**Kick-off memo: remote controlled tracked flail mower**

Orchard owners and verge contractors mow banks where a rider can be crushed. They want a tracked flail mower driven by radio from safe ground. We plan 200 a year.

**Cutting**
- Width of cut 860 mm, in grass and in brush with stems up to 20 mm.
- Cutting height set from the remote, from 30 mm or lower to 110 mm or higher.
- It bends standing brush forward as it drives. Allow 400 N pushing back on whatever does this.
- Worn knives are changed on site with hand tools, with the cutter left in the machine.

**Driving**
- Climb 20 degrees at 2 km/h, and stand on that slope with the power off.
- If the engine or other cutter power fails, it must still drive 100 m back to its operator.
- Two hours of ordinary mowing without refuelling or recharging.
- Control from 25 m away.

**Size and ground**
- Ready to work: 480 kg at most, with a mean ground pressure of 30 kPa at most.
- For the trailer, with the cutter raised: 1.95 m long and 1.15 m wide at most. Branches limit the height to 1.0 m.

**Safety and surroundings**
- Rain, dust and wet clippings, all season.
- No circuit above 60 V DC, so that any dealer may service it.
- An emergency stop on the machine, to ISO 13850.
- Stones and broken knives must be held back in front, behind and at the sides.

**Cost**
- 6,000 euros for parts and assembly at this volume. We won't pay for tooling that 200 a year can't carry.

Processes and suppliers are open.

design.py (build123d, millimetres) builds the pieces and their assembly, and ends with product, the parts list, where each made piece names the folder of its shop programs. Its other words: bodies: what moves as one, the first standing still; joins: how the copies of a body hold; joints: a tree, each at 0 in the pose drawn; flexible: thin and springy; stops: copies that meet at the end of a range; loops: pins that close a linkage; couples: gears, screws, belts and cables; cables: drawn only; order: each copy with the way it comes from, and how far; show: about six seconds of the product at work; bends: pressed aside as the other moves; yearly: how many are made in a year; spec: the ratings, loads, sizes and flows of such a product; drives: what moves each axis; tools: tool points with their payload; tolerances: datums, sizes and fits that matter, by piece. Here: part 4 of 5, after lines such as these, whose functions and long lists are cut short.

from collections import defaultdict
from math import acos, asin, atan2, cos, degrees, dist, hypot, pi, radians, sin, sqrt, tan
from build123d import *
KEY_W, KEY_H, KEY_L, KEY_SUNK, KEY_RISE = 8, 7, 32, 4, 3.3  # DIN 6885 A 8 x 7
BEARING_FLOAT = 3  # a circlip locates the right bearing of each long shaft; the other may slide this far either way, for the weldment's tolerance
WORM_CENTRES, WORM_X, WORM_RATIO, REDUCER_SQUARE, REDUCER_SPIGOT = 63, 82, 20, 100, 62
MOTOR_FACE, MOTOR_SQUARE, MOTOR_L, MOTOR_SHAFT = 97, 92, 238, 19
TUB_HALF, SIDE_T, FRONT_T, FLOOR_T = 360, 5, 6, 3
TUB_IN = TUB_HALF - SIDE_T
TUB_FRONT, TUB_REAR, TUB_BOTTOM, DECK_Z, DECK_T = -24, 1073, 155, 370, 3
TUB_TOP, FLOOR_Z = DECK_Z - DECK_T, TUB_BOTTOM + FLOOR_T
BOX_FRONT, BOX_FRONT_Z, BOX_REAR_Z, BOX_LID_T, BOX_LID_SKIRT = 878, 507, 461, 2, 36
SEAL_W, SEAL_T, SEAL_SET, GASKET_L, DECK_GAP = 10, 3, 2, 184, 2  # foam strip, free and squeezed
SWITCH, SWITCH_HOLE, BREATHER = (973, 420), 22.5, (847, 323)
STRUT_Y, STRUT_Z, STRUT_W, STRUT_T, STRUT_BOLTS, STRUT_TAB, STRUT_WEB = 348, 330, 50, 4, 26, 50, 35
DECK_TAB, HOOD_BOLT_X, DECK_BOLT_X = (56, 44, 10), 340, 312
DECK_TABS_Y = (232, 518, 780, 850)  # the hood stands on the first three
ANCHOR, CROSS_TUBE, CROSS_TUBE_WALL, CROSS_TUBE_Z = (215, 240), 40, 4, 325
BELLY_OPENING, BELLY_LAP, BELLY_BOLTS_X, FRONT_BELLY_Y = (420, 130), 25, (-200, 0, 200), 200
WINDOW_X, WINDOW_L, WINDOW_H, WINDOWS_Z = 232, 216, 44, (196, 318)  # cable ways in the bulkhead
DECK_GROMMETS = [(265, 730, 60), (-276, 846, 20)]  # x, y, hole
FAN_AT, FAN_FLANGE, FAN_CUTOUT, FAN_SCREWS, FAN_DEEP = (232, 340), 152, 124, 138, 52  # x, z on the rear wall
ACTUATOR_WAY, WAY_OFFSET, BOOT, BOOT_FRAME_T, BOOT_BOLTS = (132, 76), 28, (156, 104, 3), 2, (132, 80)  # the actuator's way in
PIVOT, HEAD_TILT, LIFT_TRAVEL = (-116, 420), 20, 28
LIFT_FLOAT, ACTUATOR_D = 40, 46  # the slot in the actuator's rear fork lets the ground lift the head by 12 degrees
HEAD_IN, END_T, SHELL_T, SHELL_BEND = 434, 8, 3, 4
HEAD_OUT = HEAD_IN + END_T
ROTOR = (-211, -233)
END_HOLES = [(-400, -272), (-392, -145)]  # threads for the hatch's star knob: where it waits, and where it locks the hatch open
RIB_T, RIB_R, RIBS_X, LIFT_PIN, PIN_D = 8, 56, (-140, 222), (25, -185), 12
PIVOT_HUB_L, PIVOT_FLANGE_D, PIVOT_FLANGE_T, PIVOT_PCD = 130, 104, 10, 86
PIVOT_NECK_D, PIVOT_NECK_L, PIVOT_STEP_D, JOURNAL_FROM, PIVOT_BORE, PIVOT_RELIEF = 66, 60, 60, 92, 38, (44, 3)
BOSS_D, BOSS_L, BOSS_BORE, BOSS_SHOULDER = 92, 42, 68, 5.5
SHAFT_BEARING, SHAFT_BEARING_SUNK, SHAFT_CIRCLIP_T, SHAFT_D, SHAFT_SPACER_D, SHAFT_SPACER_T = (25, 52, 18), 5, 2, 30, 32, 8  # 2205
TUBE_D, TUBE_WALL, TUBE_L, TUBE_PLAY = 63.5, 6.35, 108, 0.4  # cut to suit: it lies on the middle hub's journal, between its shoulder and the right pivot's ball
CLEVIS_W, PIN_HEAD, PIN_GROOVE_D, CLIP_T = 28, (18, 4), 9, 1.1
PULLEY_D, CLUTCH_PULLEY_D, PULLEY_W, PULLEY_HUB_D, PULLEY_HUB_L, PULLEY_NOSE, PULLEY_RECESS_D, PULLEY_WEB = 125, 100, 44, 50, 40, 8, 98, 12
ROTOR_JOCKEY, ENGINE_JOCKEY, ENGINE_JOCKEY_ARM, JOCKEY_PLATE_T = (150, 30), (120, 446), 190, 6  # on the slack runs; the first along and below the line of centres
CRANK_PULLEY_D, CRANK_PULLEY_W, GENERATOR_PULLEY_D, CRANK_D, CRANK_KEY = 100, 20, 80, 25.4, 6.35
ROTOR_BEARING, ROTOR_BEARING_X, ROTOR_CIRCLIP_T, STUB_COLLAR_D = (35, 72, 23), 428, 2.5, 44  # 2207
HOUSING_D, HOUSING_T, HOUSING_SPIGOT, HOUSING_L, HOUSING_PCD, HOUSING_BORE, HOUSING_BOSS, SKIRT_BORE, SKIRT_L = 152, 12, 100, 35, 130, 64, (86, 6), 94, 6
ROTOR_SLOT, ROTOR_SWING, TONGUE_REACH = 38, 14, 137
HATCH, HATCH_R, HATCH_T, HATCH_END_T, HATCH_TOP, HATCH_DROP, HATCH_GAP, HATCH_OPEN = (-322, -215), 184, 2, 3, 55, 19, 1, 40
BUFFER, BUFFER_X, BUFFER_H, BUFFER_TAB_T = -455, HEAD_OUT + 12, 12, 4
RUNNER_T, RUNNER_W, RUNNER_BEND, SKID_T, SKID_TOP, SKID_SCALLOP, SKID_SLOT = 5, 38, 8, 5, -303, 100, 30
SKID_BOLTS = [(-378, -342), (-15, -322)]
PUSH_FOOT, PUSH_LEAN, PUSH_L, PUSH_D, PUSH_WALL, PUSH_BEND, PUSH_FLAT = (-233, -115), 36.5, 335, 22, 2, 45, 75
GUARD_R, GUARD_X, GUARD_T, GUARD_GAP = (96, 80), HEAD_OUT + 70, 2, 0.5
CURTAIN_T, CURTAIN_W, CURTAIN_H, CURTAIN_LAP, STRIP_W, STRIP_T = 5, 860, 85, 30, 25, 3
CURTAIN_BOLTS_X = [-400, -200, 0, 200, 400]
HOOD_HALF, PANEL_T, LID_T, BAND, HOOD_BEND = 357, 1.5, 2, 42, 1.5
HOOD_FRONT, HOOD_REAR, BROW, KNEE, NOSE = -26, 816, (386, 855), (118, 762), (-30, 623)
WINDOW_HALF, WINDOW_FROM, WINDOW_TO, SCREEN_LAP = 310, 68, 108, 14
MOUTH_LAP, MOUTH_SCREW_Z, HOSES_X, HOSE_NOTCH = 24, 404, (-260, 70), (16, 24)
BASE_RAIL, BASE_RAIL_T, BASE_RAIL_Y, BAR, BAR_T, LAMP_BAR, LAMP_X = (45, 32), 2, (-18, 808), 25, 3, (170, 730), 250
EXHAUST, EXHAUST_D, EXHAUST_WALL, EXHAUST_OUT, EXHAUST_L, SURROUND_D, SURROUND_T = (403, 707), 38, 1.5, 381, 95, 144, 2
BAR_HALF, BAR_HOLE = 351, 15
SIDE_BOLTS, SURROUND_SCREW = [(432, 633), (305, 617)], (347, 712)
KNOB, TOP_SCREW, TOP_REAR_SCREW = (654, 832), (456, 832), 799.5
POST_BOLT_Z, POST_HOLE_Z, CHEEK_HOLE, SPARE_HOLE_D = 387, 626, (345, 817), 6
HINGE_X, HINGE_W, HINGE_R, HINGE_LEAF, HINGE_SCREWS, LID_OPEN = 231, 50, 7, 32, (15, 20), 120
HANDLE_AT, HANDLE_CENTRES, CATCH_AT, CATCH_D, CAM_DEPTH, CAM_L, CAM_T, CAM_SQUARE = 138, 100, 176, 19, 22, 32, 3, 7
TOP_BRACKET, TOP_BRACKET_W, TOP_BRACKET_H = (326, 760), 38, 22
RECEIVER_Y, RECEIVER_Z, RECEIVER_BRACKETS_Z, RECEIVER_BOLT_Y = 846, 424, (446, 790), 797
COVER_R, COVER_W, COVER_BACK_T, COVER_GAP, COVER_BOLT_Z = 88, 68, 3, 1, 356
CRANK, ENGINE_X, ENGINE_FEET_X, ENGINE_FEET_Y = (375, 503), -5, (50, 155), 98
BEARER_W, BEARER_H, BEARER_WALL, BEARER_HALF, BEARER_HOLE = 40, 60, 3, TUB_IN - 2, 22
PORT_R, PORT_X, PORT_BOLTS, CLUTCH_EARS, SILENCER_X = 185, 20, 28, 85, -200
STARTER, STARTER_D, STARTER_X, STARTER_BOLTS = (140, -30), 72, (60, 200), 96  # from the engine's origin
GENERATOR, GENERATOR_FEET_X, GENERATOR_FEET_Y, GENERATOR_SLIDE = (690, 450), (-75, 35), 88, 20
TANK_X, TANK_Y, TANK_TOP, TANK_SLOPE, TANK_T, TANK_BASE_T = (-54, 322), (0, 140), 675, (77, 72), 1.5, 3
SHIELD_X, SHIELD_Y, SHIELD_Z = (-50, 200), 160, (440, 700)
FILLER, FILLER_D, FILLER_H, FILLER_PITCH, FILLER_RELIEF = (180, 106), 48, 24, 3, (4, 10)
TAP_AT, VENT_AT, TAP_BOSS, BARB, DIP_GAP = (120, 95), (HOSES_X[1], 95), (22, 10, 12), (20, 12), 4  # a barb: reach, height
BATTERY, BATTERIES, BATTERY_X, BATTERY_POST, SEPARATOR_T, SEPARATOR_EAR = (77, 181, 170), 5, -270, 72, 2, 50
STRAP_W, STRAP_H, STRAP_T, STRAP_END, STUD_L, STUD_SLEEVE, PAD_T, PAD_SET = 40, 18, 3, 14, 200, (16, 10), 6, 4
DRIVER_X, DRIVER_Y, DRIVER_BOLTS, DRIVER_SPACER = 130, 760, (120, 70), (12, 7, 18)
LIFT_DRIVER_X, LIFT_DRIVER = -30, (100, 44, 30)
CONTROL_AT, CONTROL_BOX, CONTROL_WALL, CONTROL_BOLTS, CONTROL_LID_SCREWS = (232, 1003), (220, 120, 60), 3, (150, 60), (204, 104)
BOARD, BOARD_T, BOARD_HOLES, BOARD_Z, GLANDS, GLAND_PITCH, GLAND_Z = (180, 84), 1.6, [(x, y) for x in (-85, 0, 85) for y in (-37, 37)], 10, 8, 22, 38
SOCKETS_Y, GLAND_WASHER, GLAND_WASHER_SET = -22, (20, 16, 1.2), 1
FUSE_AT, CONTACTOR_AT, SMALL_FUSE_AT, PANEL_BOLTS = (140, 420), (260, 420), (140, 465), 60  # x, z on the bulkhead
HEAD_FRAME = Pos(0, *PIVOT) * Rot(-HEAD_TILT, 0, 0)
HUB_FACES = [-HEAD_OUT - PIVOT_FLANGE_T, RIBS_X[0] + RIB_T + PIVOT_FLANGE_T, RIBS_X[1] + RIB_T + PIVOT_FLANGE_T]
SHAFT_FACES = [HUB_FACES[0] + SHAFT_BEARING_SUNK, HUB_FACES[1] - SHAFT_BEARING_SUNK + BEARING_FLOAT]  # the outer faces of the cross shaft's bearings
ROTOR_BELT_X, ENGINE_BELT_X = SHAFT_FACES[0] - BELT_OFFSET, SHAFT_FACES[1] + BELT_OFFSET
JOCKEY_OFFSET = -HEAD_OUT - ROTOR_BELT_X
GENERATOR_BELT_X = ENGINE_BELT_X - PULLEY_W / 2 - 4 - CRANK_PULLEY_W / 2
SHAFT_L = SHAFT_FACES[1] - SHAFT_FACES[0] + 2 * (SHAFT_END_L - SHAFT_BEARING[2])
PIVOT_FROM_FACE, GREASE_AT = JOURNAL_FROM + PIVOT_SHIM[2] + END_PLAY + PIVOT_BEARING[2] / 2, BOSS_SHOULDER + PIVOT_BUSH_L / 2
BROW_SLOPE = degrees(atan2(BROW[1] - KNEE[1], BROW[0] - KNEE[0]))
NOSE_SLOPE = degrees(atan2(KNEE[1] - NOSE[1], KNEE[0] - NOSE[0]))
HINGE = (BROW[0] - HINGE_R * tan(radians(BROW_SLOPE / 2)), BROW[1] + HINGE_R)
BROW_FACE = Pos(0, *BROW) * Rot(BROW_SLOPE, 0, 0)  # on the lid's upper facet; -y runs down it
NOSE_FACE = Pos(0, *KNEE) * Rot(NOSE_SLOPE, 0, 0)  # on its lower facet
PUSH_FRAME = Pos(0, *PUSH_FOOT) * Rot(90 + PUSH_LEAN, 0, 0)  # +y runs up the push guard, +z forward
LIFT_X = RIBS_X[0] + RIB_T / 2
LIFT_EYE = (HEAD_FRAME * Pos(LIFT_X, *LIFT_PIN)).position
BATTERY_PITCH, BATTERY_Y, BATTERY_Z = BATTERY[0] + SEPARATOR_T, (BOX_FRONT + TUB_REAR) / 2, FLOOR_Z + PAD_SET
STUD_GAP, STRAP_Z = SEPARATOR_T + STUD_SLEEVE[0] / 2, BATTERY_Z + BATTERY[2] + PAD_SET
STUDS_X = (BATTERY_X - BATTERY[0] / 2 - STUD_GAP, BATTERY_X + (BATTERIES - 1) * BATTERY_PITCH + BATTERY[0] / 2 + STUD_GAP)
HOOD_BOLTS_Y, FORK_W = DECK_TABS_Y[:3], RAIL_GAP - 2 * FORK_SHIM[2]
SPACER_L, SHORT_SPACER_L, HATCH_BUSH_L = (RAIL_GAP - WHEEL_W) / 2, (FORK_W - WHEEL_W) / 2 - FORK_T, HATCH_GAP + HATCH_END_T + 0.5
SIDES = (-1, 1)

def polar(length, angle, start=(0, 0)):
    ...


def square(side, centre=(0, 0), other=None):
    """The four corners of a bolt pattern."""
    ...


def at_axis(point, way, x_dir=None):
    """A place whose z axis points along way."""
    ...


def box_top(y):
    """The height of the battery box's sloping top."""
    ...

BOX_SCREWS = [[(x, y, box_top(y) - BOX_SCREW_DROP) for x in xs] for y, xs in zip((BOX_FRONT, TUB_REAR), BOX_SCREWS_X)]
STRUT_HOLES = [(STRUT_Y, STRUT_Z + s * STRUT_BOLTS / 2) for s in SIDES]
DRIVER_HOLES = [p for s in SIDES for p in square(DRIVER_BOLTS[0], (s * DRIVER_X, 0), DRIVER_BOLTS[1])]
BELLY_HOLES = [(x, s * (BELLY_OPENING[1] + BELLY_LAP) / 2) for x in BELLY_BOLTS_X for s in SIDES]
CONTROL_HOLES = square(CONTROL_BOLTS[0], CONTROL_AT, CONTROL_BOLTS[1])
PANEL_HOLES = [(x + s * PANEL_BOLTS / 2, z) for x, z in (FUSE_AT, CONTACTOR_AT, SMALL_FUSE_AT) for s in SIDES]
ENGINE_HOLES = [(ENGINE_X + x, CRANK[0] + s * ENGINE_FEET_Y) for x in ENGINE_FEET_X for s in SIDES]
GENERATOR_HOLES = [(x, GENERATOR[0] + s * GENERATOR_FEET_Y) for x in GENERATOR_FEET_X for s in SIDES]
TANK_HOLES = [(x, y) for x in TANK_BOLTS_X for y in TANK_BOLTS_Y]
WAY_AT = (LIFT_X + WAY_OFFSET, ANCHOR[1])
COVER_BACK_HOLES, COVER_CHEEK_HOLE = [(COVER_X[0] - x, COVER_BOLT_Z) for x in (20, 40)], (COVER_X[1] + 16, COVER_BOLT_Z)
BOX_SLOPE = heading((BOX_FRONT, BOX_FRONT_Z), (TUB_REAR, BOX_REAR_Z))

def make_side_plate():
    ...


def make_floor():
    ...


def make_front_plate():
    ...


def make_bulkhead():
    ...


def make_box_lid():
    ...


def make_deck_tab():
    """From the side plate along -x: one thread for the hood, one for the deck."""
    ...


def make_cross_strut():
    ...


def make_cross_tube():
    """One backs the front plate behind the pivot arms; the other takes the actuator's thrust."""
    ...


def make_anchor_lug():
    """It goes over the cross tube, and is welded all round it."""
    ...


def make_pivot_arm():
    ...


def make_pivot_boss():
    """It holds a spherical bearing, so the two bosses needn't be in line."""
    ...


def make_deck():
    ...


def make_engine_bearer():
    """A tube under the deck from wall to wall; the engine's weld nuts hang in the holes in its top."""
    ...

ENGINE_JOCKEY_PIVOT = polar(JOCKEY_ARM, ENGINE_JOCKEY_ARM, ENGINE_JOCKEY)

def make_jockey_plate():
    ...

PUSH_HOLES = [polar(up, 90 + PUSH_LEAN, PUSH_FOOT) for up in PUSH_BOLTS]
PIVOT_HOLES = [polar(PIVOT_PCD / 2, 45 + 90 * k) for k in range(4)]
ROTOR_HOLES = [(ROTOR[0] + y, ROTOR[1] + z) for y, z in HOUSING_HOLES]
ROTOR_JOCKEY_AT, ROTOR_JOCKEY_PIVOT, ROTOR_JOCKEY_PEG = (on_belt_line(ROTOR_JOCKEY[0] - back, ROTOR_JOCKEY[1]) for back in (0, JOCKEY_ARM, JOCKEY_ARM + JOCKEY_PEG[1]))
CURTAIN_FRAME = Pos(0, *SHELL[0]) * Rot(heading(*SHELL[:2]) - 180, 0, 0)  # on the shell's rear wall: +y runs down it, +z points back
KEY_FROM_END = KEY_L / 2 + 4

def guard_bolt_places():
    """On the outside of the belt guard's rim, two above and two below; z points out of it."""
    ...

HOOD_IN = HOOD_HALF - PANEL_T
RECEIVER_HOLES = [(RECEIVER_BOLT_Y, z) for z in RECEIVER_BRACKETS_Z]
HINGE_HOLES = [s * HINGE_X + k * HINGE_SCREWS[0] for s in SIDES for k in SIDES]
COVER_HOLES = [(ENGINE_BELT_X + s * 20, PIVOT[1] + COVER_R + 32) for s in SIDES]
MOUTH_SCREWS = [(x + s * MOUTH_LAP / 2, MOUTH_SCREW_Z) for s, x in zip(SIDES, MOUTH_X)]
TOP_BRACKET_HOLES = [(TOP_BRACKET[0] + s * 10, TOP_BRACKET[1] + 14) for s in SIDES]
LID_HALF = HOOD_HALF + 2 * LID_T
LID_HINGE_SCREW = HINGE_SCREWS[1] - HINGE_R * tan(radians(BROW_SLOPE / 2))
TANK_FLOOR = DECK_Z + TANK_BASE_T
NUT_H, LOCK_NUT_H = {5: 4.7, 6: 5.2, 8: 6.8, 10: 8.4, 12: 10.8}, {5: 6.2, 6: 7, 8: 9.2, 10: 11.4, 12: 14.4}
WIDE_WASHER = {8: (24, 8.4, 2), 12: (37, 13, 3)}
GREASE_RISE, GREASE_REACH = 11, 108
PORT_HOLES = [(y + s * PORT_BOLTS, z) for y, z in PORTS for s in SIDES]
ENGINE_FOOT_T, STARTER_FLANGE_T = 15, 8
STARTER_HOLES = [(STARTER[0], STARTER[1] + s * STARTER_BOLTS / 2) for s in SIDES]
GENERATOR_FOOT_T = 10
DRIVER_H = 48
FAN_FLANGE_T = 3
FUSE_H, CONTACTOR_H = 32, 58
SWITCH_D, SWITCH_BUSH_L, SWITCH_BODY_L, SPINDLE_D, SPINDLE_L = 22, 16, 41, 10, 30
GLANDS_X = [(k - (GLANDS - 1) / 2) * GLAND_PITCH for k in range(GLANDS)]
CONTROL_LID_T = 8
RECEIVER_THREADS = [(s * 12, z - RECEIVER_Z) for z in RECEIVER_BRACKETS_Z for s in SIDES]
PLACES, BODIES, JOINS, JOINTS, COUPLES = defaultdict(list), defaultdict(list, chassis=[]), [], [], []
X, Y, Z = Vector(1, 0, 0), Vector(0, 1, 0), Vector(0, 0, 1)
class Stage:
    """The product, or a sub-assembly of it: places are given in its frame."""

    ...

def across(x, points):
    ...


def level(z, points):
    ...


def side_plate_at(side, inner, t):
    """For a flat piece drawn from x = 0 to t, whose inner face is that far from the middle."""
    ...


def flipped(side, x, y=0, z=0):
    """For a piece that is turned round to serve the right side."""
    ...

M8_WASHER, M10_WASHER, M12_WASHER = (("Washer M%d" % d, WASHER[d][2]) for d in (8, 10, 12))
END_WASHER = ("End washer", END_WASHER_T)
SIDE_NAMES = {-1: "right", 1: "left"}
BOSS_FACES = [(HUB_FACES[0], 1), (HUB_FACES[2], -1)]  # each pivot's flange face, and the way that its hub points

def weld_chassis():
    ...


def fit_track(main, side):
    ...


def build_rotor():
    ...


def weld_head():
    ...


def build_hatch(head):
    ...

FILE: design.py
def build_head():
    head = Stage("flail head", HEAD_FRAME, "head")
    head.add(weld_head())
    head.hinge("rotor", "head", (0, *ROTOR))
    rotor, stubs = build_rotor()
    swing = {"at": list((HEAD_FRAME * Pos(-HEAD_IN, *ROTOR)).position), "axis": head.turned(Y), "angle": ROTOR_SWING}  # drive end first, then the other up its slot
    head.add(rotor, turn=swing, path=[head.turned(Vector(cos(radians(ROTOR_SWING)), 0, -sin(radians(ROTOR_SWING))) * 66), head.turned(-Z * 320)])
    head.put("Slot tongue", Pos(HEAD_IN, *ROTOR), X, 20)
    for s, stub in zip(SIDES, stubs):
        face = HEAD_OUT + HOUSING_T
        housing = head.put("Rotor housing", at_axis((s * face, *ROTOR), -X * s), X * s, 90)
        head.bolt("Bolt M8x20, thread lock", across(s * face, ROTOR_HOLES), X * s)
        head.bearing("Rotor bearing", (s * ROTOR_BEARING_X + BEARING_FLOAT * (s > 0), *ROTOR), X * s, ("rotor", "head"), 80, shaft=[stub])
    head.fit("Rotor circlip", [(-ROTOR_BEARING_X - ROTOR_BEARING[2], *ROTOR)], -X, 60, snap=["Rotor housing-1"])
    head.bolt("End bolt M10x25, thread lock", [(ROTOR_BEARING_X + BEARING_FLOAT + ROTOR_BEARING[2], *ROTOR)], X, washer=END_WASHER, body="rotor")
    head.fit("Bearing cap", [(face + HOUSING_BOSS[1], *ROTOR)], X, 25, press=[housing])
    for s in SIDES:
        skid = Stage(SIDE_NAMES[s] + " skid", HEAD_FRAME, "head")
        runner = skid.put("Skid runner", side_plate_at(s, HEAD_OUT, RUNNER_W))
        skid.put("Skid plate", side_plate_at(s, HEAD_OUT, SKID_T), Z, weld=[runner])
        head.add(skid, X * s)
        head.bolt("Bolt M10x30", across(s * (HEAD_OUT + SKID_T), SKID_BOLTS), X * s, SKID_T + END_T, "Lock nut M10", M10_WASHER)
        seat = Vector(s * BUFFER_X, BUFFER, HATCH[1] - HATCH_DROP - BUFFER_H)
        head.fit("Hatch buffer", [seat], Z, 20)
        head.fit("Lock nut M6", [seat - Z * BUFFER_TAB_T], -Z, 14)
    back = (CURTAIN_FRAME * Pos(Z)).position - CURTAIN_FRAME.position
    head.put("Rear curtain", CURTAIN_FRAME, back)
    head.put("Curtain strip", CURTAIN_FRAME * Pos(0, -CURTAIN_LAP / 2, CURTAIN_T), back)
    head.bolt("Bolt M6x20", [(CURTAIN_FRAME * Pos(x, -CURTAIN_LAP / 2, CURTAIN_T + STRIP_T)).position for x in CURTAIN_BOLTS_X], back, STRIP_T + CURTAIN_T + SHELL_T, "Lock nut M6")
    head.add(build_hatch(head), Vector(0, *polar(1, 165)), 240)
    for s in SIDES:
        head.fit("Hatch bush", [(s * HEAD_OUT, *HATCH)], X * s, 20)
        head.bolt("Bolt M8x14, thread lock", [(s * (HEAD_OUT + HATCH_BUSH_L), *HATCH)], X * s, washer=("Wide washer M8", WIDE_WASHER[8][2]))
        head.fit("Star knob", [(s * HEAD_OUT, *END_HOLES[0])], X * s)  # it waits here, clear of the hatch's swing
    guard = Stage("push guard", HEAD_FRAME * PUSH_FRAME, "head")
    tube = guard.put("Push guard tube")
    guard.put("Push guard screen", Pos(0, 0, -PUSH_D / 2 - PANEL_T), -Z, weld=[tube])
    head.add(guard, Vector(0, *polar(1, 90 + PUSH_LEAN)), 160)
    for s in SIDES:
        head.bolt("Bolt M8x14, thread lock", across(s * (HEAD_OUT + 2 * PUSH_WALL), PUSH_HOLES), X * s, washer=M8_WASHER)
    return head


def fit_jockey(stage, name, on, x, wheel_at, pivot_at, way, grip):
    point, pivot = Vector(x, *wheel_at), Vector(x, *pivot_at)
    at = at_axis(point, way, pivot - point)
    stage.step([stage.copy("Jockey hub", at, on), wheel := stage.copy("Jockey wheel", at, stage.hinge(name, on, point))], way, 30)
    stage.bolt("Bolt M10x20, thread lock", [pivot - way * grip], -way, travel=25, body=on)
    return wheel


def fit_pulley(stage, point, way, body):
    """On its key, from the spacer's face at point."""
    point = Vector(point)
    stage.put("Key", at_axis(point + way * (PULLEY_HUB_L - 1 - KEY_FROM_END) + Y * (SHAFT_BEARING[0] / 2 - KEY_SUNK), Y, X), Y, 15, body)
    pulley = stage.put("Pulley", at_axis(point, way), way, 60, body)
    stage.bolt("End bolt M10x25, thread lock", [point + way * PULLEY_HUB_L], way, washer=END_WASHER, body=body)
    return pulley


def hang_head(main):
    main.hinge("lift", "chassis", (0, *PIVOT))
    JOINTS[-1]["moves"] = "head"
    main.put("Cover back", Location(), -Y)
    main.bolt("Bolt M6x12, thread lock", [(x, TUB_FRONT - COVER_BACK_T, z) for x, z in COVER_BACK_HOLES], -Y)
    main.add(build_head(), -Y, 320)
    head = Stage(None, HEAD_FRAME, "head")
    head.steps = main.steps
    head.step([head.copy("Shaft tube", at_axis((HUB_FACES[1] - JOURNAL_FROM - TUBE_PLAY, 0, 0), -X))], path=[[10, 0, 0], [0, 0, 160]])
    for face, way in BOSS_FACES:  # the right pack lines the engine belt up, the left one takes out the end play
        head.put("Pivot shims", at_axis((face + way * JOURNAL_FROM, 0, 0), X * way), -X * way, 20)
    for x, out in zip(HUB_FACES, (-X, X, X)):
        head.put("Pivot hub", at_axis((x, 0, 0), -out), out, PIVOT_HUB_L + 5)
        head.bolt("Bolt M8x20, thread lock", across(x, PIVOT_HOLES), out)
    shaft = head.put("Cross shaft", at_axis((sum(SHAFT_FACES) / 2, 0, 0), X), -X, SHAFT_L + 20, head.hinge("cross shaft", "head", (0, 0, 0)))
    pulleys = []
    for x, out in zip(SHAFT_FACES, (-X, X)):
        head.bearing("Shaft bearing", X * x - out * SHAFT_BEARING[2], out, ("cross shaft", "head"), 70, shaft=[shaft])
    head.fit("Shaft circlip", [X * SHAFT_FACES[0]], -X, 60, snap=["Pivot hub-1"])
    for x, out in zip(SHAFT_FACES, (-X, X)):
        head.fit("Shaft spacer", [X * x], out, 50, "cross shaft")
        pulleys.append(fit_pulley(head, X * x + out * SHAFT_SPACER_T, out, "cross shaft"))
    head.fit("Rotor spacer", [(-ROTOR_BEARING_X - ROTOR_BEARING[2], *ROTOR)], -X, 55, "rotor")
    pulley = fit_pulley(head, (SHAFT_FACES[0] - SHAFT_SPACER_T, *ROTOR), -X, "rotor")
    jockey = fit_jockey(head, "rotor jockey", "head", -HEAD_OUT, ROTOR_JOCKEY_AT, ROTOR_JOCKEY_PIVOT, -X, END_T)
    head.step([belt := head.copy("Rotor belt", at_axis((ROTOR_BELT_X, 0, 0), X))], in_place="wound")  # it is endless, and is laid on with the jockey swung back
    COUPLES.append({"follows": "rotor", "drive": "cross shaft", "between": [pulley, pulleys[0]], "belt": belt})
    COUPLES.append({"follows": "rotor jockey", "drive": "cross shaft", "between": [jockey, pulleys[0]], "belt": belt, "crossed": True})
    guard = Stage("belt guard", HEAD_FRAME, "head")
    rim = guard.put("Belt guard rim")
    guard.put("Belt guard face", Pos(-GUARD_X, 0, 0), -X, weld=[rim])
    head.add(guard, -X, 90)
    for place in guard_bolt_places():
        head.bolt("Bolt M8x12, thread lock", [place.position], (place * Pos(Z)).position - place.position, washer=M8_WASHER, travel=20)
    for face, way in BOSS_FACES:
        main.put("Grease fitting", at_axis((face + way * PIVOT_FROM_FACE, PIVOT[0], PIVOT[1] + BOSS_D / 2), Z, X * way), Z, 30)
    return pulleys[1]


def fit_pin(main, eye, body):
    main.put("Lift pin", at_axis(eye - X * (CLEVIS_W / 2), X), -X, 40, body)
    main.put("Pin clip", at_axis(eye + X * (CLEVIS_W / 2 + 0.35), X, -Z), Z, 20, body)


def fit_belly_cover(main, y, drivers=False):
    at = Pos(0, y, TUB_BOTTOM)
    if drivers:
        cover = Stage("cover with motor drivers", at)
        cover.put("Belly cover")
        cover.fit("Driver spacer", level(0, DRIVER_HOLES), Z)
        for s in SIDES:
            cover.put("Motor driver", Pos(s * DRIVER_X, 0, DRIVER_SPACER[2]), Z)
        cover.bolt("Bolt M6x30, thread lock", level(-FLOOR_T, DRIVER_HOLES), -Z)
        main.add(cover, -Z, 90)
    else:
        main.put("Belly cover", at, -Z)
    main.bolt("Bolt M6x12, nylon patch", [(u, y + v, TUB_BOTTOM - FLOOR_T) for u, v in BELLY_HOLES], -Z)


def stroke(lift):
    """How far the actuator has drawn in, as a negative length, when the head is lowered by that angle."""
    eye = (HEAD_FRAME * Rot(lift, 0, 0) * Pos(LIFT_X, *LIFT_PIN)).position
    return round(dist((eye.Y, eye.Z), ANCHOR) - dist((LIFT_EYE.Y, LIFT_EYE.Z), ANCHOR), 2)


def fit_actuator(main):
    anchor = Vector(LIFT_X, *ANCHOR)
    way = (LIFT_EYE - anchor).normalized()
    case = main.hinge("actuator case", "chassis", anchor)
    JOINTS[-1]["moves"] = "anchor pin"
    JOINTS.append({"name": "float", "type": "slide", "on": "anchor pin", "moves": case, "at": list(anchor), "axis": list(way), "range": [0, LIFT_FLOAT], "holds_by": "load", "after": {"actuator": 0}})
    JOINTS.append({"name": "actuator", "type": "slide", "on": case, "moves": "actuator rod", "at": list(anchor), "axis": list(way), "range": [stroke(LIFT_TRAVEL), 0], "after": {"float": 0}})
    main.step([main.copy("Lift actuator", at_axis(anchor, way), case), main.copy("Lift actuator rod", at_axis(LIFT_EYE, way), "actuator rod")], -Y, 280)
    fit_pin(main, anchor, "anchor pin")
    x, z = WAY_AT
    main.put("Actuator boot", Pos(x, TUB_FRONT, z), -Y, 160)
    main.put("Boot frame", Pos(x, TUB_FRONT - BOOT[2], z), -Y, 160)
    main.bolt("Bolt M6x12, thread lock", [(u, TUB_FRONT - BOOT[2] - BOOT_FRAME_T, v) for u, v in square(BOOT_BOLTS[0], WAY_AT, BOOT_BOLTS[1])], -Y)
    fit_belly_cover(main, FRONT_BELLY_Y)


def build_deck():
    deck, crank = Stage("deck with engine"), Vector(ENGINE_X, *CRANK)
    plate = deck.put("Deck", Pos(0, 0, TUB_TOP))
    deck.fit("Weld nut M10", level(TUB_TOP, ENGINE_HOLES), -Z, 15, weld=[plate])
    deck.fit("Weld nut M8", level(TUB_TOP, GENERATOR_HOLES), -Z, 15, weld=[plate])
    deck.fit("Clinch nut M6", level(TUB_TOP, TANK_HOLES), -Z, 10, press=[plate])
    for s in SIDES:
        deck.put("Engine bearer", Pos(0, CRANK[0] + s * ENGINE_FEET_Y, TUB_TOP - BEARER_H / 2), -Z, weld=[plate])
    jockey_x = ENGINE_BELT_X - JOCKEY_OFFSET
    deck.put("Jockey plate", Pos(jockey_x - JOCKEY_PLATE_T, ENGINE_JOCKEY_PIVOT[0], DECK_Z), Z, weld=[plate])
    for (x, y, _), piece in zip(DECK_GROMMETS, ("Deck grommet", "Small grommet")):
        deck.put(piece, Pos(x, y, DECK_Z), Z, 15, press=[plate])
    jockey = fit_jockey(deck, "engine jockey", "chassis", jockey_x, ENGINE_JOCKEY, ENGINE_JOCKEY_PIVOT, X, JOCKEY_PLATE_T)
    deck.step([deck.copy("Engine", Pos(crank)), deck.copy("Crankshaft", Pos(crank), deck.hinge("crank", "chassis", crank, -X))], Z, 100)
    deck.bolt("Bolt M10x30, thread lock", level(DECK_Z + ENGINE_FOOT_T, ENGINE_HOLES), Z, travel=32)
    deck.put("Starter motor", Pos(crank), Y, 80)
    deck.bolt("Bolt M8x20, thread lock", [crank + Vector(STARTER_X[1] - STARTER_FLANGE_T, *p) for p in STARTER_HOLES], -X, travel=25)
    deck.step([deck.copy("Clutch coil", at_axis(crank, -X)), clutch := deck.copy("Clutch pulley", at_axis(crank, -X), "crank")], -X, 140)
    deck.bolt("Bolt M8x16, thread lock", [crank + Vector(-5, s * CLUTCH_EARS, 0) for s in SIDES], -X, travel=20)
    pulley = deck.put("Crank pulley", at_axis((GENERATOR_BELT_X + CRANK_PULLEY_W / 2, *CRANK), -X), -X, 30, "crank")
    deck.bolt("End bolt M10x25, thread lock", [(GENERATOR_BELT_X - CRANK_PULLEY_W / 2, *CRANK)], -X, washer=END_WASHER, body="crank")
    spindle = (GENERATOR_BELT_X, *GENERATOR)
    deck.step([deck.copy("Generator", Pos(0, *GENERATOR)), rotor := deck.copy("Generator rotor", at_axis(spindle, X), deck.hinge("generator", "chassis", spindle, -X))], Z, 100)
    deck.bolt("Bolt M8x25, thread lock", level(DECK_Z + GENERATOR_FOOT_T, GENERATOR_HOLES), Z, washer=M8_WASHER, travel=32)
    deck.put("Silencer", Pos(crank), -X)
    deck.step([deck.copy("Exhaust bolt", at_axis(crank + Vector(PORT_X - 8, *p), -X)) for p in PORT_HOLES], path=[[-30, 0, 0], [0, 0, 160]])
    tank = Stage("fuel tank")
    base = tank.put("Tank base", Pos(0, 0, DECK_Z))
    back = tank.put("Tank back", Location(), Z, weld=[base])
    front = tank.put("Tank front", Location(), (Z - Y).normalized(), weld=[base, back])
    tank.fit("Filler neck", [(*FILLER, TANK_TOP)], Z, weld=[front])
    tank.fit("Tap boss", level(TANK_TOP, [TAP_AT, VENT_AT]), Z, weld=[front])
    tank.put("Tank shield", Location(), Y, weld=[back])
    tank.fit("Fuel tap", [(*TAP_AT, TANK_TOP + TAP_BOSS[2])], Z, 320)
    tank.fit("Roll-over valve", [(*VENT_AT, TANK_TOP + TAP_BOSS[2])], Z)
    tank.fit("Fuel cap", [(*FILLER, TANK_TOP + FILLER_H)], Z)
    deck.add(tank, -Y, 230)
    deck.bolt("Bolt M6x12, thread lock", level(TANK_FLOOR, TANK_HOLES), Z, travel=22)
    return deck, clutch, jockey, [rotor, pulley]


def fit_electrics(main, floor, bulkhead):
    fit_belly_cover(main, DRIVER_Y, drivers=True)
    main.fit("Edge trim", [(WINDOW_X, BOX_FRONT, z) for z in WINDOWS_Z], -Y, 15, press=[bulkhead])
    box = Stage("control box", Pos(*CONTROL_AT, FLOOR_Z))
    box.put("Control box")
    for x in GLANDS_X:
        box.fit("Gland washer", [(x, -CONTROL_BOX[1] / 2, GLAND_Z)], -Y, 15)
        box.fit("Cable gland", [(x, -CONTROL_BOX[1] / 2 - GLAND_WASHER_SET, GLAND_Z)], -Y, 15)
        box.put("Panel nut M16", at_axis((x, CONTROL_WALL - CONTROL_BOX[1] / 2, GLAND_Z), Y, Z), Y, 15)
    box.put("Control board", Pos(0, 0, BOARD_Z), Z, 70)
    box.bolt("Board screw M3x8, nylon patch", level(BOARD_Z + BOARD_T, BOARD_HOLES), Z, travel=60)
    box.put("Control box lid", Pos(0, 0, CONTROL_BOX[2]), Z)
    box.bolt("Box screw M4x20", level(CONTROL_BOX[2] + CONTROL_LID_T, square(CONTROL_LID_SCREWS[0], other=CONTROL_LID_SCREWS[1])), Z)
    main.add(box, path=[[0, -5, 0], [0, 0, 360]])
    main.bolt("Bolt M6x10, nylon patch", level(TUB_BOTTOM, CONTROL_HOLES), -Z)
    main.fit("Filter fan", [(FAN_AT[0], TUB_REAR, FAN_AT[1])], Y, FAN_DEEP + 5)
    main.bolt("Screw M5x16", [(x, TUB_REAR + FAN_FLANGE_T, z) for x, z in square(FAN_SCREWS, FAN_AT)], Y, FAN_FLANGE_T + FLOOR_T, "Lock nut M5")
    middle = sum(STUDS_X) / 2
    for y, way, wall in ((BOX_FRONT + FLOOR_T, Y, bulkhead), (TUB_REAR - FLOOR_T, -Y, floor)):
        main.fit("Battery pad", [(middle, y, FLOOR_Z + BATTERY[2] / 2)], way, 20, glue=[wall])
    main.fit("Battery pad", [(middle, BATTERY_Y + s * BATTERY[1] / 3, FLOOR_Z) for s in SIDES], Z, 20, glue=[floor])
    main.fit("Battery stud, thread lock", [(x, BATTERY_Y, TUB_BOTTOM + 1 + STUD_L) for x in STUDS_X], Z)
    for k in range(BATTERIES):
        main.put("Traction battery" if k < BATTERIES - 1 else "Starter battery", Pos(BATTERY_X + k * BATTERY_PITCH, BATTERY_Y, BATTERY_Z), Z, 360)
    faces = [BATTERY_X - BATTERY[0] / 2 - SEPARATOR_T + k * BATTERY_PITCH for k in range(BATTERIES + 1)]
    main.step([main.copy("Battery separator", at_axis((x, BATTERY_Y, BATTERY_Z), X)) for x in faces], Z, 360)
    main.fit("Stud sleeve", [(x, BATTERY_Y, FLOOR_Z + NUT_H[8]) for x in STUDS_X], Z, 360)
    strap = Stage("battery strap with its pad", Pos(middle, BATTERY_Y, STRAP_Z))
    steel = strap.put("Battery strap")
    strap.put("Battery pad", Pos(0, 0, -PAD_T), -Z, 20, glue=[steel])
    main.add(strap, path=[[0, 0, 28], [30, 0, 0], [0, 0, 200]])
    for piece, rise in (("Washer M8", 0), ("Lock nut M8", M8_WASHER[1])):
        main.fit(piece, [(x, BATTERY_Y, STRAP_Z + STRAP_T + rise) for x in STUDS_X], Z, 25)
    knob = at_axis((-TUB_HALF, *SWITCH), -X)
    main.hinge("isolator", "chassis", knob.position, range=[0, 90], holds_by=["Isolator bezel-1", "Isolator knob-1"])
    main.step([main.copy("Isolator bezel", knob), main.copy("Isolator knob", knob, "isolator")], -X, SPINDLE_L + 5)
    main.fit("Emergency stop button", [(TUB_HALF, *SWITCH)], X, SWITCH_BUSH_L + 5)
    for s, contacts in zip(SIDES, ("Battery isolator", "Stop contact block")):
        main.fit(contacts, [(s * TUB_IN, *SWITCH)], -X * s, SPINDLE_L)
        main.fit("Breather", [(s * TUB_HALF, *BREATHER)], X * s, 20)
        main.step([main.copy("Panel nut M16", at_axis((s * TUB_IN, *BREATHER), -X * s))], path=[[-s * 80, 0, 0], [0, 0, 260]])


def build_hood():
    hood = Stage("hood body")
    front = hood.put("Hood front")
    sides = [hood.put(SIDE_NAMES[s].title() + " hood side", side_plate_at(s, HOOD_IN, PANEL_T), -X * s, 30, weld=[front]) for s in SIDES]  # spot welds
    rear = hood.put("Hood rear", Location(), Y, weld=sides)
    for s, side in zip(SIDES, sides):
        hood.put("Hood base rail", flipped(s, HOOD_IN, sum(BASE_RAIL_Y) / 2, DECK_Z), -Z, weld=[side])
    hood.put("Lamp bar", Pos(0, *LAMP_BAR) * Rot(0, 180, 0), Z, 120, weld=sides)
    bar = hood.put("Rear bar", Pos(0, HOOD_REAR - PANEL_T, BROW[1] - PANEL_T) * Rot(0, 0, 180) * Rot(-90, 0, 0), Z, weld=[rear])
    hood.fit("Clinch nut M6", [(0, TOP_REAR_SCREW, BROW[1] - PANEL_T - BAR_T)], -Z, 10, press=[bar])
    hood.put("Catch keeper", Location(), Y, weld=[front])
    for s, side in zip(SIDES, sides):
        hood.fit("Clinch nut M6", across(s * HOOD_IN, [KNOB, TOP_SCREW] + RECEIVER_HOLES * (s < 0)), -X * s, 10, press=[side])
        hood.bolt("Bolt M6x16", [(s * (HOOD_HALF + PANEL_T), RECEIVER_BOLT_Y, POST_BOLT_Z)], X * s)
        hood.fit("Lock nut M6", [(s * (HOOD_IN - BASE_RAIL_T), RECEIVER_BOLT_Y, POST_BOLT_Z)], -X * s, 80)
    mouth = Stage("mouth screen with its nuts")
    screen = mouth.put("Mouth screen", Pos(0, HOOD_FRONT + PANEL_T, 0))
    mouth.fit("Clinch nut M6", [(x, HOOD_FRONT + 2 * PANEL_T, z) for x, z in MOUTH_SCREWS + COVER_HOLES], Y, 10, press=[screen])
    hood.add(mouth, Y, 30)
    hood.bolt("Screw M6x12, thread lock", [(x, HOOD_FRONT, z) for x, z in MOUTH_SCREWS], -Y)
    seats = [Vector(s * LAMP_X, LAMP_BAR[0], LAMP_BAR[1] - BAR_HOLE) for s in SIDES]
    hood.fit("Work lamp", seats, -Y, 20)
    hood.bolt("Bolt M6x12, thread lock", [p + Y * BAR_T for p in seats], Y, travel=30)
    return hood


def build_lid():
    lid = Stage("front lid", body="lid")
    skin = lid.put("Lid")
    for s in SIDES:
        lid.put("Lid cheek", side_plate_at(s, LID_HALF - LID_T, LID_T), X * s, weld=[skin])
    upper, lower = (Vector(0, *polar(1, slope + 90)) for slope in (BROW_SLOPE, NOSE_SLOPE))
    lid.put("Upper lid screen", BROW_FACE * Pos(0, SCREEN_LAP - WINDOW_FROM, -LID_T), -upper, weld=[skin])
    lid.put("Lower lid screen", NOSE_FACE * Pos(0, -1.5, -LID_T), -lower, weld=[skin])
    lid.put("Lid handle", NOSE_FACE * Pos(0, -HANDLE_AT), lower)
    lid.bolt("Bolt M6x12, thread lock", [(NOSE_FACE * Pos(s * HANDLE_CENTRES / 2, -HANDLE_AT, -LID_T)).position for s in SIDES], -lower)
    catch = NOSE_FACE * Pos(0, -CATCH_AT)
    lid.hinge("catch", "lid", catch.position, lower, range=[0, 90], holds_by=["Catch housing-1", "Catch barrel-1"])
    lid.step([lid.copy("Catch housing", catch), lid.copy("Catch barrel", catch, "catch")], lower)
    lid.fit("Catch nut", [catch.position - lower * LID_T], -lower)
    lid.put("Catch cam", catch * Pos(0, 0, -CAM_DEPTH), -lower, 15, "catch")
    lid.bolt("Screw M5x10, thread lock", [catch.position - lower * (CAM_DEPTH + CAM_T)], -lower, body="catch")
    return lid, upper


def close_hood(main):
    main.add(build_hood(), Z, 520)
    main.bolt("Bolt M8x16, thread lock", [(s * HOOD_BOLT_X, y, DECK_Z + BASE_RAIL_T) for s in SIDES for y in HOOD_BOLTS_Y], Z)
    cover = Stage("pulley cover with its cheek")
    band = cover.put("Pulley cover", Pos(ENGINE_BELT_X, 0, 0))
    cover.put("Cover cheek", Location(), X, weld=[band])
    main.add(cover, path=[[COVER_W, 0, 0], [0, -5, 0], [0, 0, 320]])
    main.bolt("Bolt M6x12, nylon patch", [(x, HOOD_FRONT - PANEL_T, z) for x, z in COVER_HOLES] + [(COVER_CHEEK_HOLE[0], TUB_FRONT - PANEL_T, COVER_BOLT_Z)], -Y, travel=15)
    main.step([main.copy("Heat shield", Pos(-HOOD_IN, 0, 0))], path=[[10, 0, 0], [0, 0, 280]])
    exhaust = Stage("exhaust outlet")
    disc = exhaust.put("Exhaust surround", Pos(-HOOD_HALF - SURROUND_T, 0, 0))
    exhaust.put("Exhaust stub", at_axis((-EXHAUST_OUT, *EXHAUST), X), -X, 90, weld=[disc])
    main.add(exhaust, -X, 90)
    stack = SURROUND_T + 2 * PANEL_T
    main.bolt("Bolt M8x20", [(-HOOD_HALF - SURROUND_T, *SIDE_BOLTS[0])], -X, stack, "Lock nut M8", M8_WASHER)
    main.bolt("Bolt M8x20", [(-HOOD_HALF, *SIDE_BOLTS[1])], -X, 2 * PANEL_T, "Lock nut M8", M8_WASHER)
    main.bolt("Screw M6x16", [(-HOOD_HALF - SURROUND_T, *SURROUND_SCREW)], -X, stack, "Lock nut M6")
    top, pin = Stage("hood top with lid"), Vector(0, *HINGE)
    cover = top.put("Hood top")
    top.put("Hinge bar", Pos(0, HINGE[0] + HINGE_SCREWS[1] - BAR_HOLE, BROW[1] - PANEL_T) * Rot(-90, 0, 0), -Z, weld=[cover])
    top.put("Top bracket", Pos(*TOP_BRACKET, BROW[1]), Z)
    top.bolt("Screw M5x12", level(BROW[1] + 2, TOP_BRACKET_HOLES), Z, 2 + PANEL_T, "Lock nut M5")
    top.hinge("lid", "chassis", pin, -X, range=[0, LID_OPEN], after={"catch": 90}, holds_by=["Lid hinge-1", "Lid hinge leaf-1"])
    for s in SIDES:
        at = Pos(pin + X * (s * HINGE_X))
        top.step([top.copy("Lid hinge", at), top.copy("Lid hinge leaf", at * Rot(BROW_SLOPE, 0, 0), "lid")], Z)
    leaf = HINGE_R - 1
    top.bolt("Screw M5x20", [(x, HINGE[0] + HINGE_SCREWS[1], BROW[1] + leaf) for x in HINGE_HOLES], Z, leaf + PANEL_T + BAR_T, "Lock nut M5")
    lid, upper = build_lid()
    top.add(lid, Vector(0, *polar(-1, BROW_SLOPE)), 80)
    top.bolt("Screw M5x16", [(BROW_FACE * Pos(x, -LID_HINGE_SCREW, leaf)).position for x in HINGE_HOLES], upper, leaf + LID_T, "Lock nut M5", body="lid")
    main.add(top, path=[[0, *polar(22, NOSE_SLOPE)], [0, 0, 300]])
    for s in SIDES:
        main.fit("Star knob", [(s * (HOOD_HALF + PANEL_T), *KNOB)], X * s)
        main.bolt("Screw M6x12, thread lock", [(s * (HOOD_HALF + PANEL_T), *TOP_SCREW)], X * s)
    main.bolt("Screw M6x12, thread lock", [(0, TOP_REAR_SCREW, BROW[1])], Z)
    outside, aerial = -HOOD_HALF - PANEL_T, Stage("receiver on its brackets")
    aerial.put("Radio receiver", Pos(outside, RECEIVER_Y, RECEIVER_Z))
    for z in RECEIVER_BRACKETS_Z:
        aerial.put("Receiver bracket", Pos(outside - 3, 0, z), -X)
    aerial.bolt("Bolt M6x12, nylon patch", [(outside - 3, RECEIVER_Y + y, RECEIVER_Z + z) for y, z in RECEIVER_THREADS], -X)
    main.add(aerial, -X)
    main.bolt("Bolt M6x12, nylon patch", across(outside - 3, RECEIVER_HOLES), -X)

def build_mower():
    main = Stage()
    tub, floor, bulkhead = weld_chassis()
    main.add(tub)
    for side in SIDES:
        fit_track(main, side)
    main.put("Cross strut", Pos(0, STRUT_Y, STRUT_Z), Z, 80)
    for s in SIDES:
        main.bolt("Bolt M8x20", across(s * TUB_HALF, STRUT_HOLES), X * s, SIDE_T + STRUT_T, "Lock nut M8")
    web = STRUT_Y + STRUT_WEB
    main.fit("Lift driver", [(LIFT_DRIVER_X, web - STRUT_T, STRUT_Z)], -Y)
    main.bolt("Bolt M6x12, thread lock", [(LIFT_DRIVER_X + s * PANEL_BOLTS / 2, web, STRUT_Z) for s in SIDES], Y)
    fit_electrics(main, floor, bulkhead)
    fit_actuator(main)
    pulley = hang_head(main)
    fit_pin(main, LIFT_EYE, "actuator rod")
    deck, clutch, jockey, generator_pulleys = build_deck()
    main.add(deck, Z, 200)
    main.bolt("Bolt M8x16, thread lock", [(s * DECK_BOLT_X, y, DECK_Z) for s in SIDES for y in DECK_TABS_Y], Z)
    main.put("Deck seal", Pos(0, BOX_FRONT - SEAL_W / 2, DECK_Z), Z, 20, glue=["Deck-1"])
    main.step([belt := main.copy("Engine belt", at_axis((ENGINE_BELT_X, 0, 0), X))], in_place="wound")  # it is endless, and is laid on with the jockey swung back
    COUPLES.insert(0, {"follows": "cross shaft", "drive": "crank", "between": [pulley, clutch], "belt": belt})
    COUPLES.append({"follows": "engine jockey", "drive": "crank", "between": [jockey, clutch], "belt": belt, "crossed": True})
    main.step([belt := main.copy("Generator belt", at_axis((GENERATOR_BELT_X, 0, 0), X))], in_place="wound")  # it is endless, and is laid on with the generator slid forward
    COUPLES.append({"follows": "generator", "drive": "crank", "between": generator_pulleys, "belt": belt})
    for piece, (x, z) in (("Main fuse", FUSE_AT), ("Contactor", CONTACTOR_AT), ("Control fuse", SMALL_FUSE_AT)):
        main.fit(piece, [(x, BOX_FRONT + FLOOR_T, z)], Y, 30)
    main.bolt("Bolt M6x12, thread lock", [(x, BOX_FRONT, z) for x, z in PANEL_HOLES], -Y)
    lid, middle = Stage("battery box lid with its gaskets"), (BOX_FRONT + TUB_REAR) / 2
    sheet = lid.put("Battery box lid")
    for s in SIDES:
        lid.put("Lid gasket", Pos(s * (TUB_IN + 2), middle, box_top(middle)) * Rot(BOX_SLOPE, 0, 0) * Pos(0, 0, -BOX_LID_T - SEAL_T) * Rot(0, 0, 90), -Z, 20, glue=[sheet])
    main.add(lid, Z)
    for points, way in zip(BOX_SCREWS, (-Y, Y)):
        main.bolt("Bolt M6x12, nylon patch", [Vector(p) + way * BOX_LID_T for p in points], way, travel=20)
    close_hood(main)
    return main.steps


ORDER = build_mower()


# ---------------------------------------------------------------- the product
S235, S355, DC01, C45, STAINLESS = "mild steel S235", "structural steel S355", "steel DC01", "steel C45", "stainless steel 304"
WEAR, ALLOY, IRON, CASTING, FOAM = "wear steel 450 HB", "alloy steel 42CrMo4", "cast iron", "aluminium A380", "foam"
ORANGE, BLACK, GREY, ZINC, BLACKENED, RUBBER, PLASTIC = "#f9520f paint", "#1c1c1f paint", "#6f7378 paint", "zinc steel", "blackened steel", "black rubber", "black plastic"
PITCH = {3: 0.5, 4: 0.7, 5: 0.8, 6: 1, 8: 1.25, 10: 1.5}


def made(folder, material, finish, **more):
    return {"folder": folder, "material": material, "finish": finish, **more}


def standard(name, finish=ZINC):
    return {"bought": name, "finish": finish}


def unit(name, material, finish, grams, threads=None):
    return {"bought": name, "material": material, "finish": finish, "grams": grams, **({"threads": threads} if threads else {})}


def thread(d, pitch, start, end, male=False):
    return {"male": male, "d": d, "pitch": pitch, "from": list(start), "to": list(end)}


def blind(d, mouth, way, depth):
    return thread(d, PITCH[d], mouth, Vector(mouth) + way * depth)


def seats(size, *points):
    return {"features": [{"at": [r, 0, z], "size": size} for r, z in points]}


def reducer_threads(side):
    flange = [blind(10, (0, *p), -X * side, 12) for p in square(REDUCER_SQUARE)]
    return flange + [blind(8, (u - side * WORM_X, -MOTOR_FACE, v - WORM_CENTRES), Y, 12) for u, v in square(MOTOR_SQUARE)]


REDUCER = "worm gearbox, reducer size 063, 20:1, with output flange, 28 shaft and lip seals"
MOTOR = "brushless motor 48 V 1500 W 3000 rpm 4.8 N m, 110 frame, with Hall encoder and 8 N m spring brake"
ACTUATOR = "linear actuator 12 V 15 A 6000 N, 100 stroke, 275 closed, 12 mm/s, self-locking, with slotted rear fork, end switches and potentiometer, IP65"
ENGINE = "petrol engine V-twin 630 cc 17 kW 3600 rpm 45 N m, with charging coil, throttle servo, oil switch and speed sensor"
CLUTCH = "electromagnetic clutch-brake 12 V 50 W 110 N m with ten-groove PK 100 pulley"
GENERATOR_NAME = "generator 56 V 2000 W with regulator and SPZ 80 pulley"
JOCKEY = "automatic belt tensioner 18 N m, 60 arm, with flat idler pulley 80 x 44 on sealed ball bearings"
BEARING_STEEL, SEALED_6204, SEALED_6007 = "bearing steel 100Cr6", "ball bearing 6204-2RS C3, 20 x 47 x 14", "ball bearing 6007-2RS C3, 35 x 62 x 14"
SEALED_2205, SEALED_2207 = "self-aligning ball bearing 2205-2RS C3, 25 x 52 x 18", "self-aligning ball bearing 2207-2RS C3, 35 x 72 x 23"
SPHERICAL = "spherical plain bearing GE 50 ES-2RS, 50 x 75 x 35"
TORQUE_HINGE = "torque hinge 50 x 64, 6 N m, with stop"
CATCH = "quarter-turn cam latch M19 with detents"
ISOLATOR_HEAD = "quarter-turn knob with detents on an M22 bush, IP65"
PANEL_THREADS = [blind(6, (s * PANEL_BOLTS / 2, 0, 0), Z, 12) for s in SIDES]
TANK_THREAD = [thread(TAP_BOSS[1], 1.5, (0, 0, 0), (0, 0, -10), True)]
SWITCH_THREAD = [thread(SWITCH_D, 1.5, (0, 0, 0), (0, 0, -SWITCH_BUSH_L), True)]
SWITCH_SOCKET = [thread(SWITCH_D, 1.5, (0, 0, 0), (0, 0, SWITCH_BUSH_L))]
ENGINE_THREADS = [
    *(blind(8, (PORT_X, *p), X, 16) for p in PORT_HOLES),
    *(blind(8, (0, s * CLUTCH_EARS, 0), X, 16) for s in SIDES),
    *(blind(8, (STARTER_X[1], *p), X, 14) for p in STARTER_HOLES),
]
CONTROL_THREADS = [
    *(blind(4, (*p, CONTROL_BOX[2]), -Z, 14) for p in square(CONTROL_LID_SCREWS[0], other=CONTROL_LID_SCREWS[1])),
    *(blind(3, (*p, BOARD_Z), -Z, 8) for p in BOARD_HOLES),
    *(blind(6, (*p, 0), Z, 7.5) for p in square(CONTROL_BOLTS[0], other=CONTROL_BOLTS[1])),
]

# Supply rails
#   48 V travel: four 12 V 20 Ah batteries in series, 200 A peak; isolator, 100 A fuse and contactor, then both drivers, on 16 mm2. The generator
#      (56 V, 36 A) feeds it ahead of the contactor, on 10 mm2.
#   12 V: the starter battery, charged by the engine's coil; 150 A to the starter on 16 mm2. A 30 A fuse in the block beside the battery and the
#      isolator's second pole, on 4 mm2, feed two ways of the block, so nothing can move or start while the isolator is off: 20 A for the lift
#      driver (15 A) on 2 x 2.5 mm2, and 15 A for the control board (8 A, J1) on 2 x 1.5 mm2.
#      Each post carries two lugs, the starter's and the fuse block's.
#   5 V: made on the board, 1 A, for the receiver, the throttle servo and the actuator's potentiometer.
# Consumers and sensors
#   Track motors: a driver each (40 A, 100 A peak) by a 3 x 10 mm2 phase cable; Hall encoder and spring brake by a second cable to that driver.
#   Drivers: speed, direction and enable from the board (J3, J5); they return speed pulses and faults.
#   Lift actuator: its own driver, which limits the current; up, down and enable come from the board (J4), and the potentiometer's leads go back that way.
#   Clutch, start relay, ignition relay, throttle servo and oil switch: the engine harness (J6). From the engine's socket one lead goes on to the
#      clutch, and one to the starter's solenoid and battery stud, for the charging current.
#   Work lamps: J7.   Radio receiver: J2.   Fan: beside the contactor's coil, so it runs whenever the drivers have power.
#   Stop button: its normally closed contacts (J8) feed the contactor's coil, the clutch, the ignition relay and the lift's enable. Pressed, it
#      cuts the drivers' supply, so the brakes fall, and stops rotor and engine.
# Plugs at the board, no two alike: J1 Mega-Fit 2; J2, J3 and J5 Micro-Fit 3, 6 and 8; J4, J6, J7 and J8 Mini-Fit Jr. 6, 8, 2 and 4 ways.
RED, CABLE_BEND = "red rubber", 3.2


def cable(d, finish, *corners, end="chassis"):
    """A cable through corners, each rounded to CABLE_BEND diameters."""
    corners = [Vector(p) for p in corners]
    ways = [(b - a).normalized() for a, b in zip(corners, corners[1:])]
    through, r = [("chassis", corners[0], ways[0])], CABLE_BEND * d
    for p, a, b in zip(corners[1:], ways, ways[1:]):
        half = radians(a.get_angle(b)) / 2
        bend = [(p - a * (r * tan(half)), a), (p + (b - a).normalized() * (r / cos(half) - r), (a + b).normalized()), (p + b * (r * tan(half)), b)]
        through += [("chassis", *spot) for spot in bend]
    through.append((end, corners[-1], ways[-1]))
    return {"d": d, "finish": finish, "through": [[body, list(p), list(way)] for body, p, way in through]}


def arch(d, finish, start, end, z):
    return cable(d, finish, start, (*start[:2], z), (*end[:2], z), end)


def post(battery, side):
    return BATTERY_X + battery * BATTERY_PITCH, BATTERY_Y + side * BATTERY_POST, BATTERY_Z + BATTERY[2] + 8


def stud(at, high, side):
    return at[0] + side * 13, BOX_FRONT + FLOOR_T + high + 10, at[1]


def terminal(x, side=1):
    return x, DRIVER_Y + side * (DRIVER_BOLTS[1] / 2 + 3), TUB_BOTTOM + DRIVER_SPACER[2] + DRIVER_H


def from_board(gland, y):
    """Up from a socket of the board, and forward through its gland to y."""
    x, socket = CONTROL_AT[0] + GLANDS_X[gland], CONTROL_AT[1] + SOCKETS_Y
    return (x, socket, FLOOR_Z + BOARD_Z + BOARD_T), (x, socket, LOW), (x, y, LOW)


def route_cables():
    fuse_in, fuse_out, switched_in, switched = (stud(at, high, s) for at, high in ((FUSE_AT, FUSE_H), (CONTACTOR_AT, CONTACTOR_H)) for s in SIDES)
    (y, z), inner, over = SWITCH, TUB_IN - SWITCH_BODY_L, 378
    (gx, gy, _), (rx, ry, _) = DECK_GROMMETS
    strip, first, last = terminal(0)[1], post(0, -1), post(3, -1)
    (fx, fz), fused_in, fused_out = SMALL_FUSE_AT, *(stud(SMALL_FUSE_AT, FUSE_H, s) for s in SIDES)
    lug, side = post(0, 0)[2] - 4, PANEL_BOLTS / 2 + 5
    lamp_y, lamp_z = LAMP_BAR[0] - 14, LAMP_BAR[1] - BAR_HOLE
    lift_y, lift_z = STRUT_Y + STRUT_WEB - STRUT_T - LIFT_DRIVER[2] / 2, STRUT_Z - LIFT_DRIVER[1] / 2
    front, rear, starter, high = post(4, -1), post(4, 1), CRANK[0] + STARTER[0] + STARTER_D / 2, CRANK[1] + STARTER[1]
    cables = [arch(9, RUBBER, post(k, s), post(k + 1, s), 370) for k, s in ((0, 1), (1, -1), (2, 1))]
    cables += [
        cable(9, RED, first, (*first[:2], z), (first[0], y - 10, z), (-inner, y - 10, z)),
        cable(9, RED, (-inner, y + 12, z), (fuse_in[0], y + 12, z), fuse_in),
        cable(9, RED, fuse_out, (fuse_out[0], 990, z), (switched_in[0], 990, z), switched_in),
        cable(9, RED, switched, (switched[0], 1008, z), (180, 1008, HIGH), (180, strip, HIGH), terminal(180)),
        cable(9, RUBBER, last, (*last[:2], over), (0, 945, over), (165, 945, over), (165, 945, HIGH), (165, strip, HIGH), terminal(165)),
        arch(9, RED, terminal(135), terminal(-95), 280),
        arch(9, RUBBER, terminal(120), terminal(-80), 258),
        cable(7, RED, (switched_in[0] - 4, switched_in[1] - 5, z - 3), (gx - 22, switched_in[1] - 5, HIGH), (gx - 22, gy, HIGH), (gx - 22, gy, 462), (140, 705, 462), (90, 705, 462)),
        cable(7, RUBBER, terminal(150), (150, strip, 250), (205, 745, 260), (gx - 14, gy - 14, 290), (gx - 14, gy - 14, 438), (140, 675, 438), (90, 675, 438)),
        cable(9, RED, rear, (*rear[:2], over), (110, 985, over), (gx + 8, 985, HIGH), (gx + 8, gy + 14, HIGH), (gx + 8, gy + 14, 500), (175, 600, high), (175, starter, high)),
        cable(9, RUBBER, front, (*front[:2], over), (gx - 8, 915, over), (gx - 8, 915, HIGH), (gx - 8, gy + 14, HIGH), (gx - 8, gy + 14, 485), (140, 600, high), (140, starter, high)),
        cable(4, RED, (rear[0] + 7, rear[1], lug), (80, rear[1], lug), (105, 1030, lug), (105, 1030, 445), (fused_in[0], 962, 445), (fused_in[0], 945, fz), fused_in),
        cable(4, RUBBER, (front[0] + 7, front[1], lug), (72, front[1], lug), (87, 930, lug), (87, 930, 440), (87, 905, fz), (fx - side, 905, fz)),
        cable(8, RUBBER, fused_out, (fused_out[0], y + 4, fz - 8), (-250, y + 4, fz - 8), (-285, y, z + 20), (-inner, y, z + 20)),
        cable(6, RUBBER, *from_board(0, 898), (155, 898, 240), (200, 898, 240), (200, 900, fz), (fx + side, 900, fz)),
        cable(6, RUBBER, *from_board(1, 854), (rx, ry, LOW), (rx, ry, 388), (17 - HOOD_HALF, RECEIVER_Y, 406), (17 - HOOD_HALF, RECEIVER_Y, RECEIVER_Z)),
        cable(6, RUBBER, *from_board(2, 840), (-DRIVER_X, 834, LOW), (-DRIVER_X, 807, LOW)),
        cable(7, RUBBER, *from_board(3, 822), (0, 820, LOW), (0, lift_y, LOW), (0, lift_y, lift_z)),
        cable(7, RUBBER, (fx, fused_in[1] - 10, fz + 10), (fx, 960, fz + 10), (fx, 960, HIGH), (fx, 830, HIGH), (LIFT_DRIVER_X, 560, 280), (LIFT_DRIVER_X, lift_y, 280), (LIFT_DRIVER_X, lift_y, lift_z)),
        cable(7, RUBBER, (-60, lift_y, lift_z), (-60, lift_y, 230), (-60, 280, 230), (-60, 240, 298), (-90, ANCHOR[0] - 44, 298), (-90, ANCHOR[0] - 44, 273), end="actuator case"),
        cable(6, RUBBER, *from_board(4, 760), (202, 760, LOW)),
        cable(7, RUBBER, *from_board(5, gy - 18), (gx, gy - 18, 410), (240, 570, 430), (240, 505, 430)),
        cable(5, RUBBER, (235, 497, 453), (235, 497, 490), (228, 575, 490), (186, 575, 490), (186, starter - 4, 490)),
        cable(5, RUBBER, (210, 495, 420), (-26, 495, 420), (-26, 429.3, 465.5)),
        cable(6, RUBBER, *from_board(6, gy), (gx + 22, gy, 420), (312, 640, 420), (312, 180, 420), (312, 180, 672), (280, lamp_y, 672), (280, lamp_y, 697)),
        cable(6, RUBBER, (LAMP_X - 42, lamp_y, lamp_z), (42 - LAMP_X, lamp_y, lamp_z)),
        cable(6, RUBBER, *from_board(7, 896), (309, 896, 280), (292, y, 350), (292, y, z - 12), (inner, y, z - 12)),
        cable(5, RUBBER, (inner, y, z + 12), (294, y, z + 12), (294, 945, 464), (CONTACTOR_AT[0], 915, 464), (CONTACTOR_AT[0], 915, z + 22)),
        cable(5, RUBBER, (CONTACTOR_AT[0], 915, z - 22), (CONTACTOR_AT[0], 915, 372), (CONTACTOR_AT[0], 990, 372), (285, 998, 394), (285, TUB_REAR - FAN_DEEP, 394)),
    ]
    socket = TUB_IN - WORM_X - 22
    for s in SIDES:
        cables += [cable(d, RUBBER, terminal(s * x, -1), (*terminal(s * x, -1)[:2], 284), (s * x, at, 284), (s * socket, at, 284)) for d, x, at in ((12, 110, 320), (6, 140, 342))]
    (tx, ty), (vx, vy), barb, gap = TAP_AT, VENT_AT, TANK_TOP + TAP_BOSS[2] + BARB[1], (TANK_Y[1] + SHIELD_Y - TANK_T) / 2
    fuel = cable(10, RUBBER, (tx, ty + BARB[0], barb), (tx, gap, barb), (tx, gap, 402), (170, 256, 402), (170, 256, 440))
    vent = cable(6, RUBBER, (vx, vy - BARB[0], barb), (vx, 66, barb), (vx, -10, 620), (vx, -10, 385), (vx, -50, 385), (vx, -50, 350))
    drain = cable(12, RUBBER, (100, CRANK[0] - 76, 395), (100, 215, 395), (HOSES_X[0], 215, 383), (HOSES_X[0], -45, 383))
    (right, left), (y, z) = (face + way * (PIVOT_FROM_FACE + GREASE_REACH) for face, way in BOSS_FACES), (PIVOT[0], PIVOT[1] + BOSS_D / 2 + GREASE_RISE)
    grease = cable(10, RUBBER, (right, y, z), (-195, y, z), (-192, -45, 440), (-192, -36, 320), (-10, -36, 320), (-10, -45, 440), (-14, y, z), (left, y, z))
    return [*cables, fuel, vent, drain, grease]


LOW, HIGH = WINDOWS_Z
CABLES = route_cables()


def copies(name, piece):
    return [place * piece for place in PLACES[name]]


if __name__ == "__main__":
    assembly = Compound(children=[
        *copies("Side plate", make_side_plate()),  # Side plate
        *copies("Floor", make_floor()),  # Floor
        *copies("Front plate", make_front_plate()),  # Front plate
        *copies("Bulkhead", make_bulkhead()),  # Bulkhead
        *copies("Battery box lid", make_box_lid()),  # Battery box lid
        *copies("Deck tab", make_deck_tab()),  # Deck tab
        *copies("Cross strut", make_cross_strut()),  # Cross strut
        *copies("Cross tube", make_cross_tube()),  # Cross tube
        *copies("Anchor lug", make_anchor_lug()),  # Anchor lug
        *copies("Pivot arm", make_pivot_arm()),  # Pivot arm
        *copies("Pivot boss", make_pivot_boss()),  # Pivot boss
        *copies("Deck", make_deck()),  # Deck
        *copies("Engine bearer", make_engine_bearer()),  # Engine bearer
        *copies("Jockey plate", make_jockey_plate()),  # Jockey plate
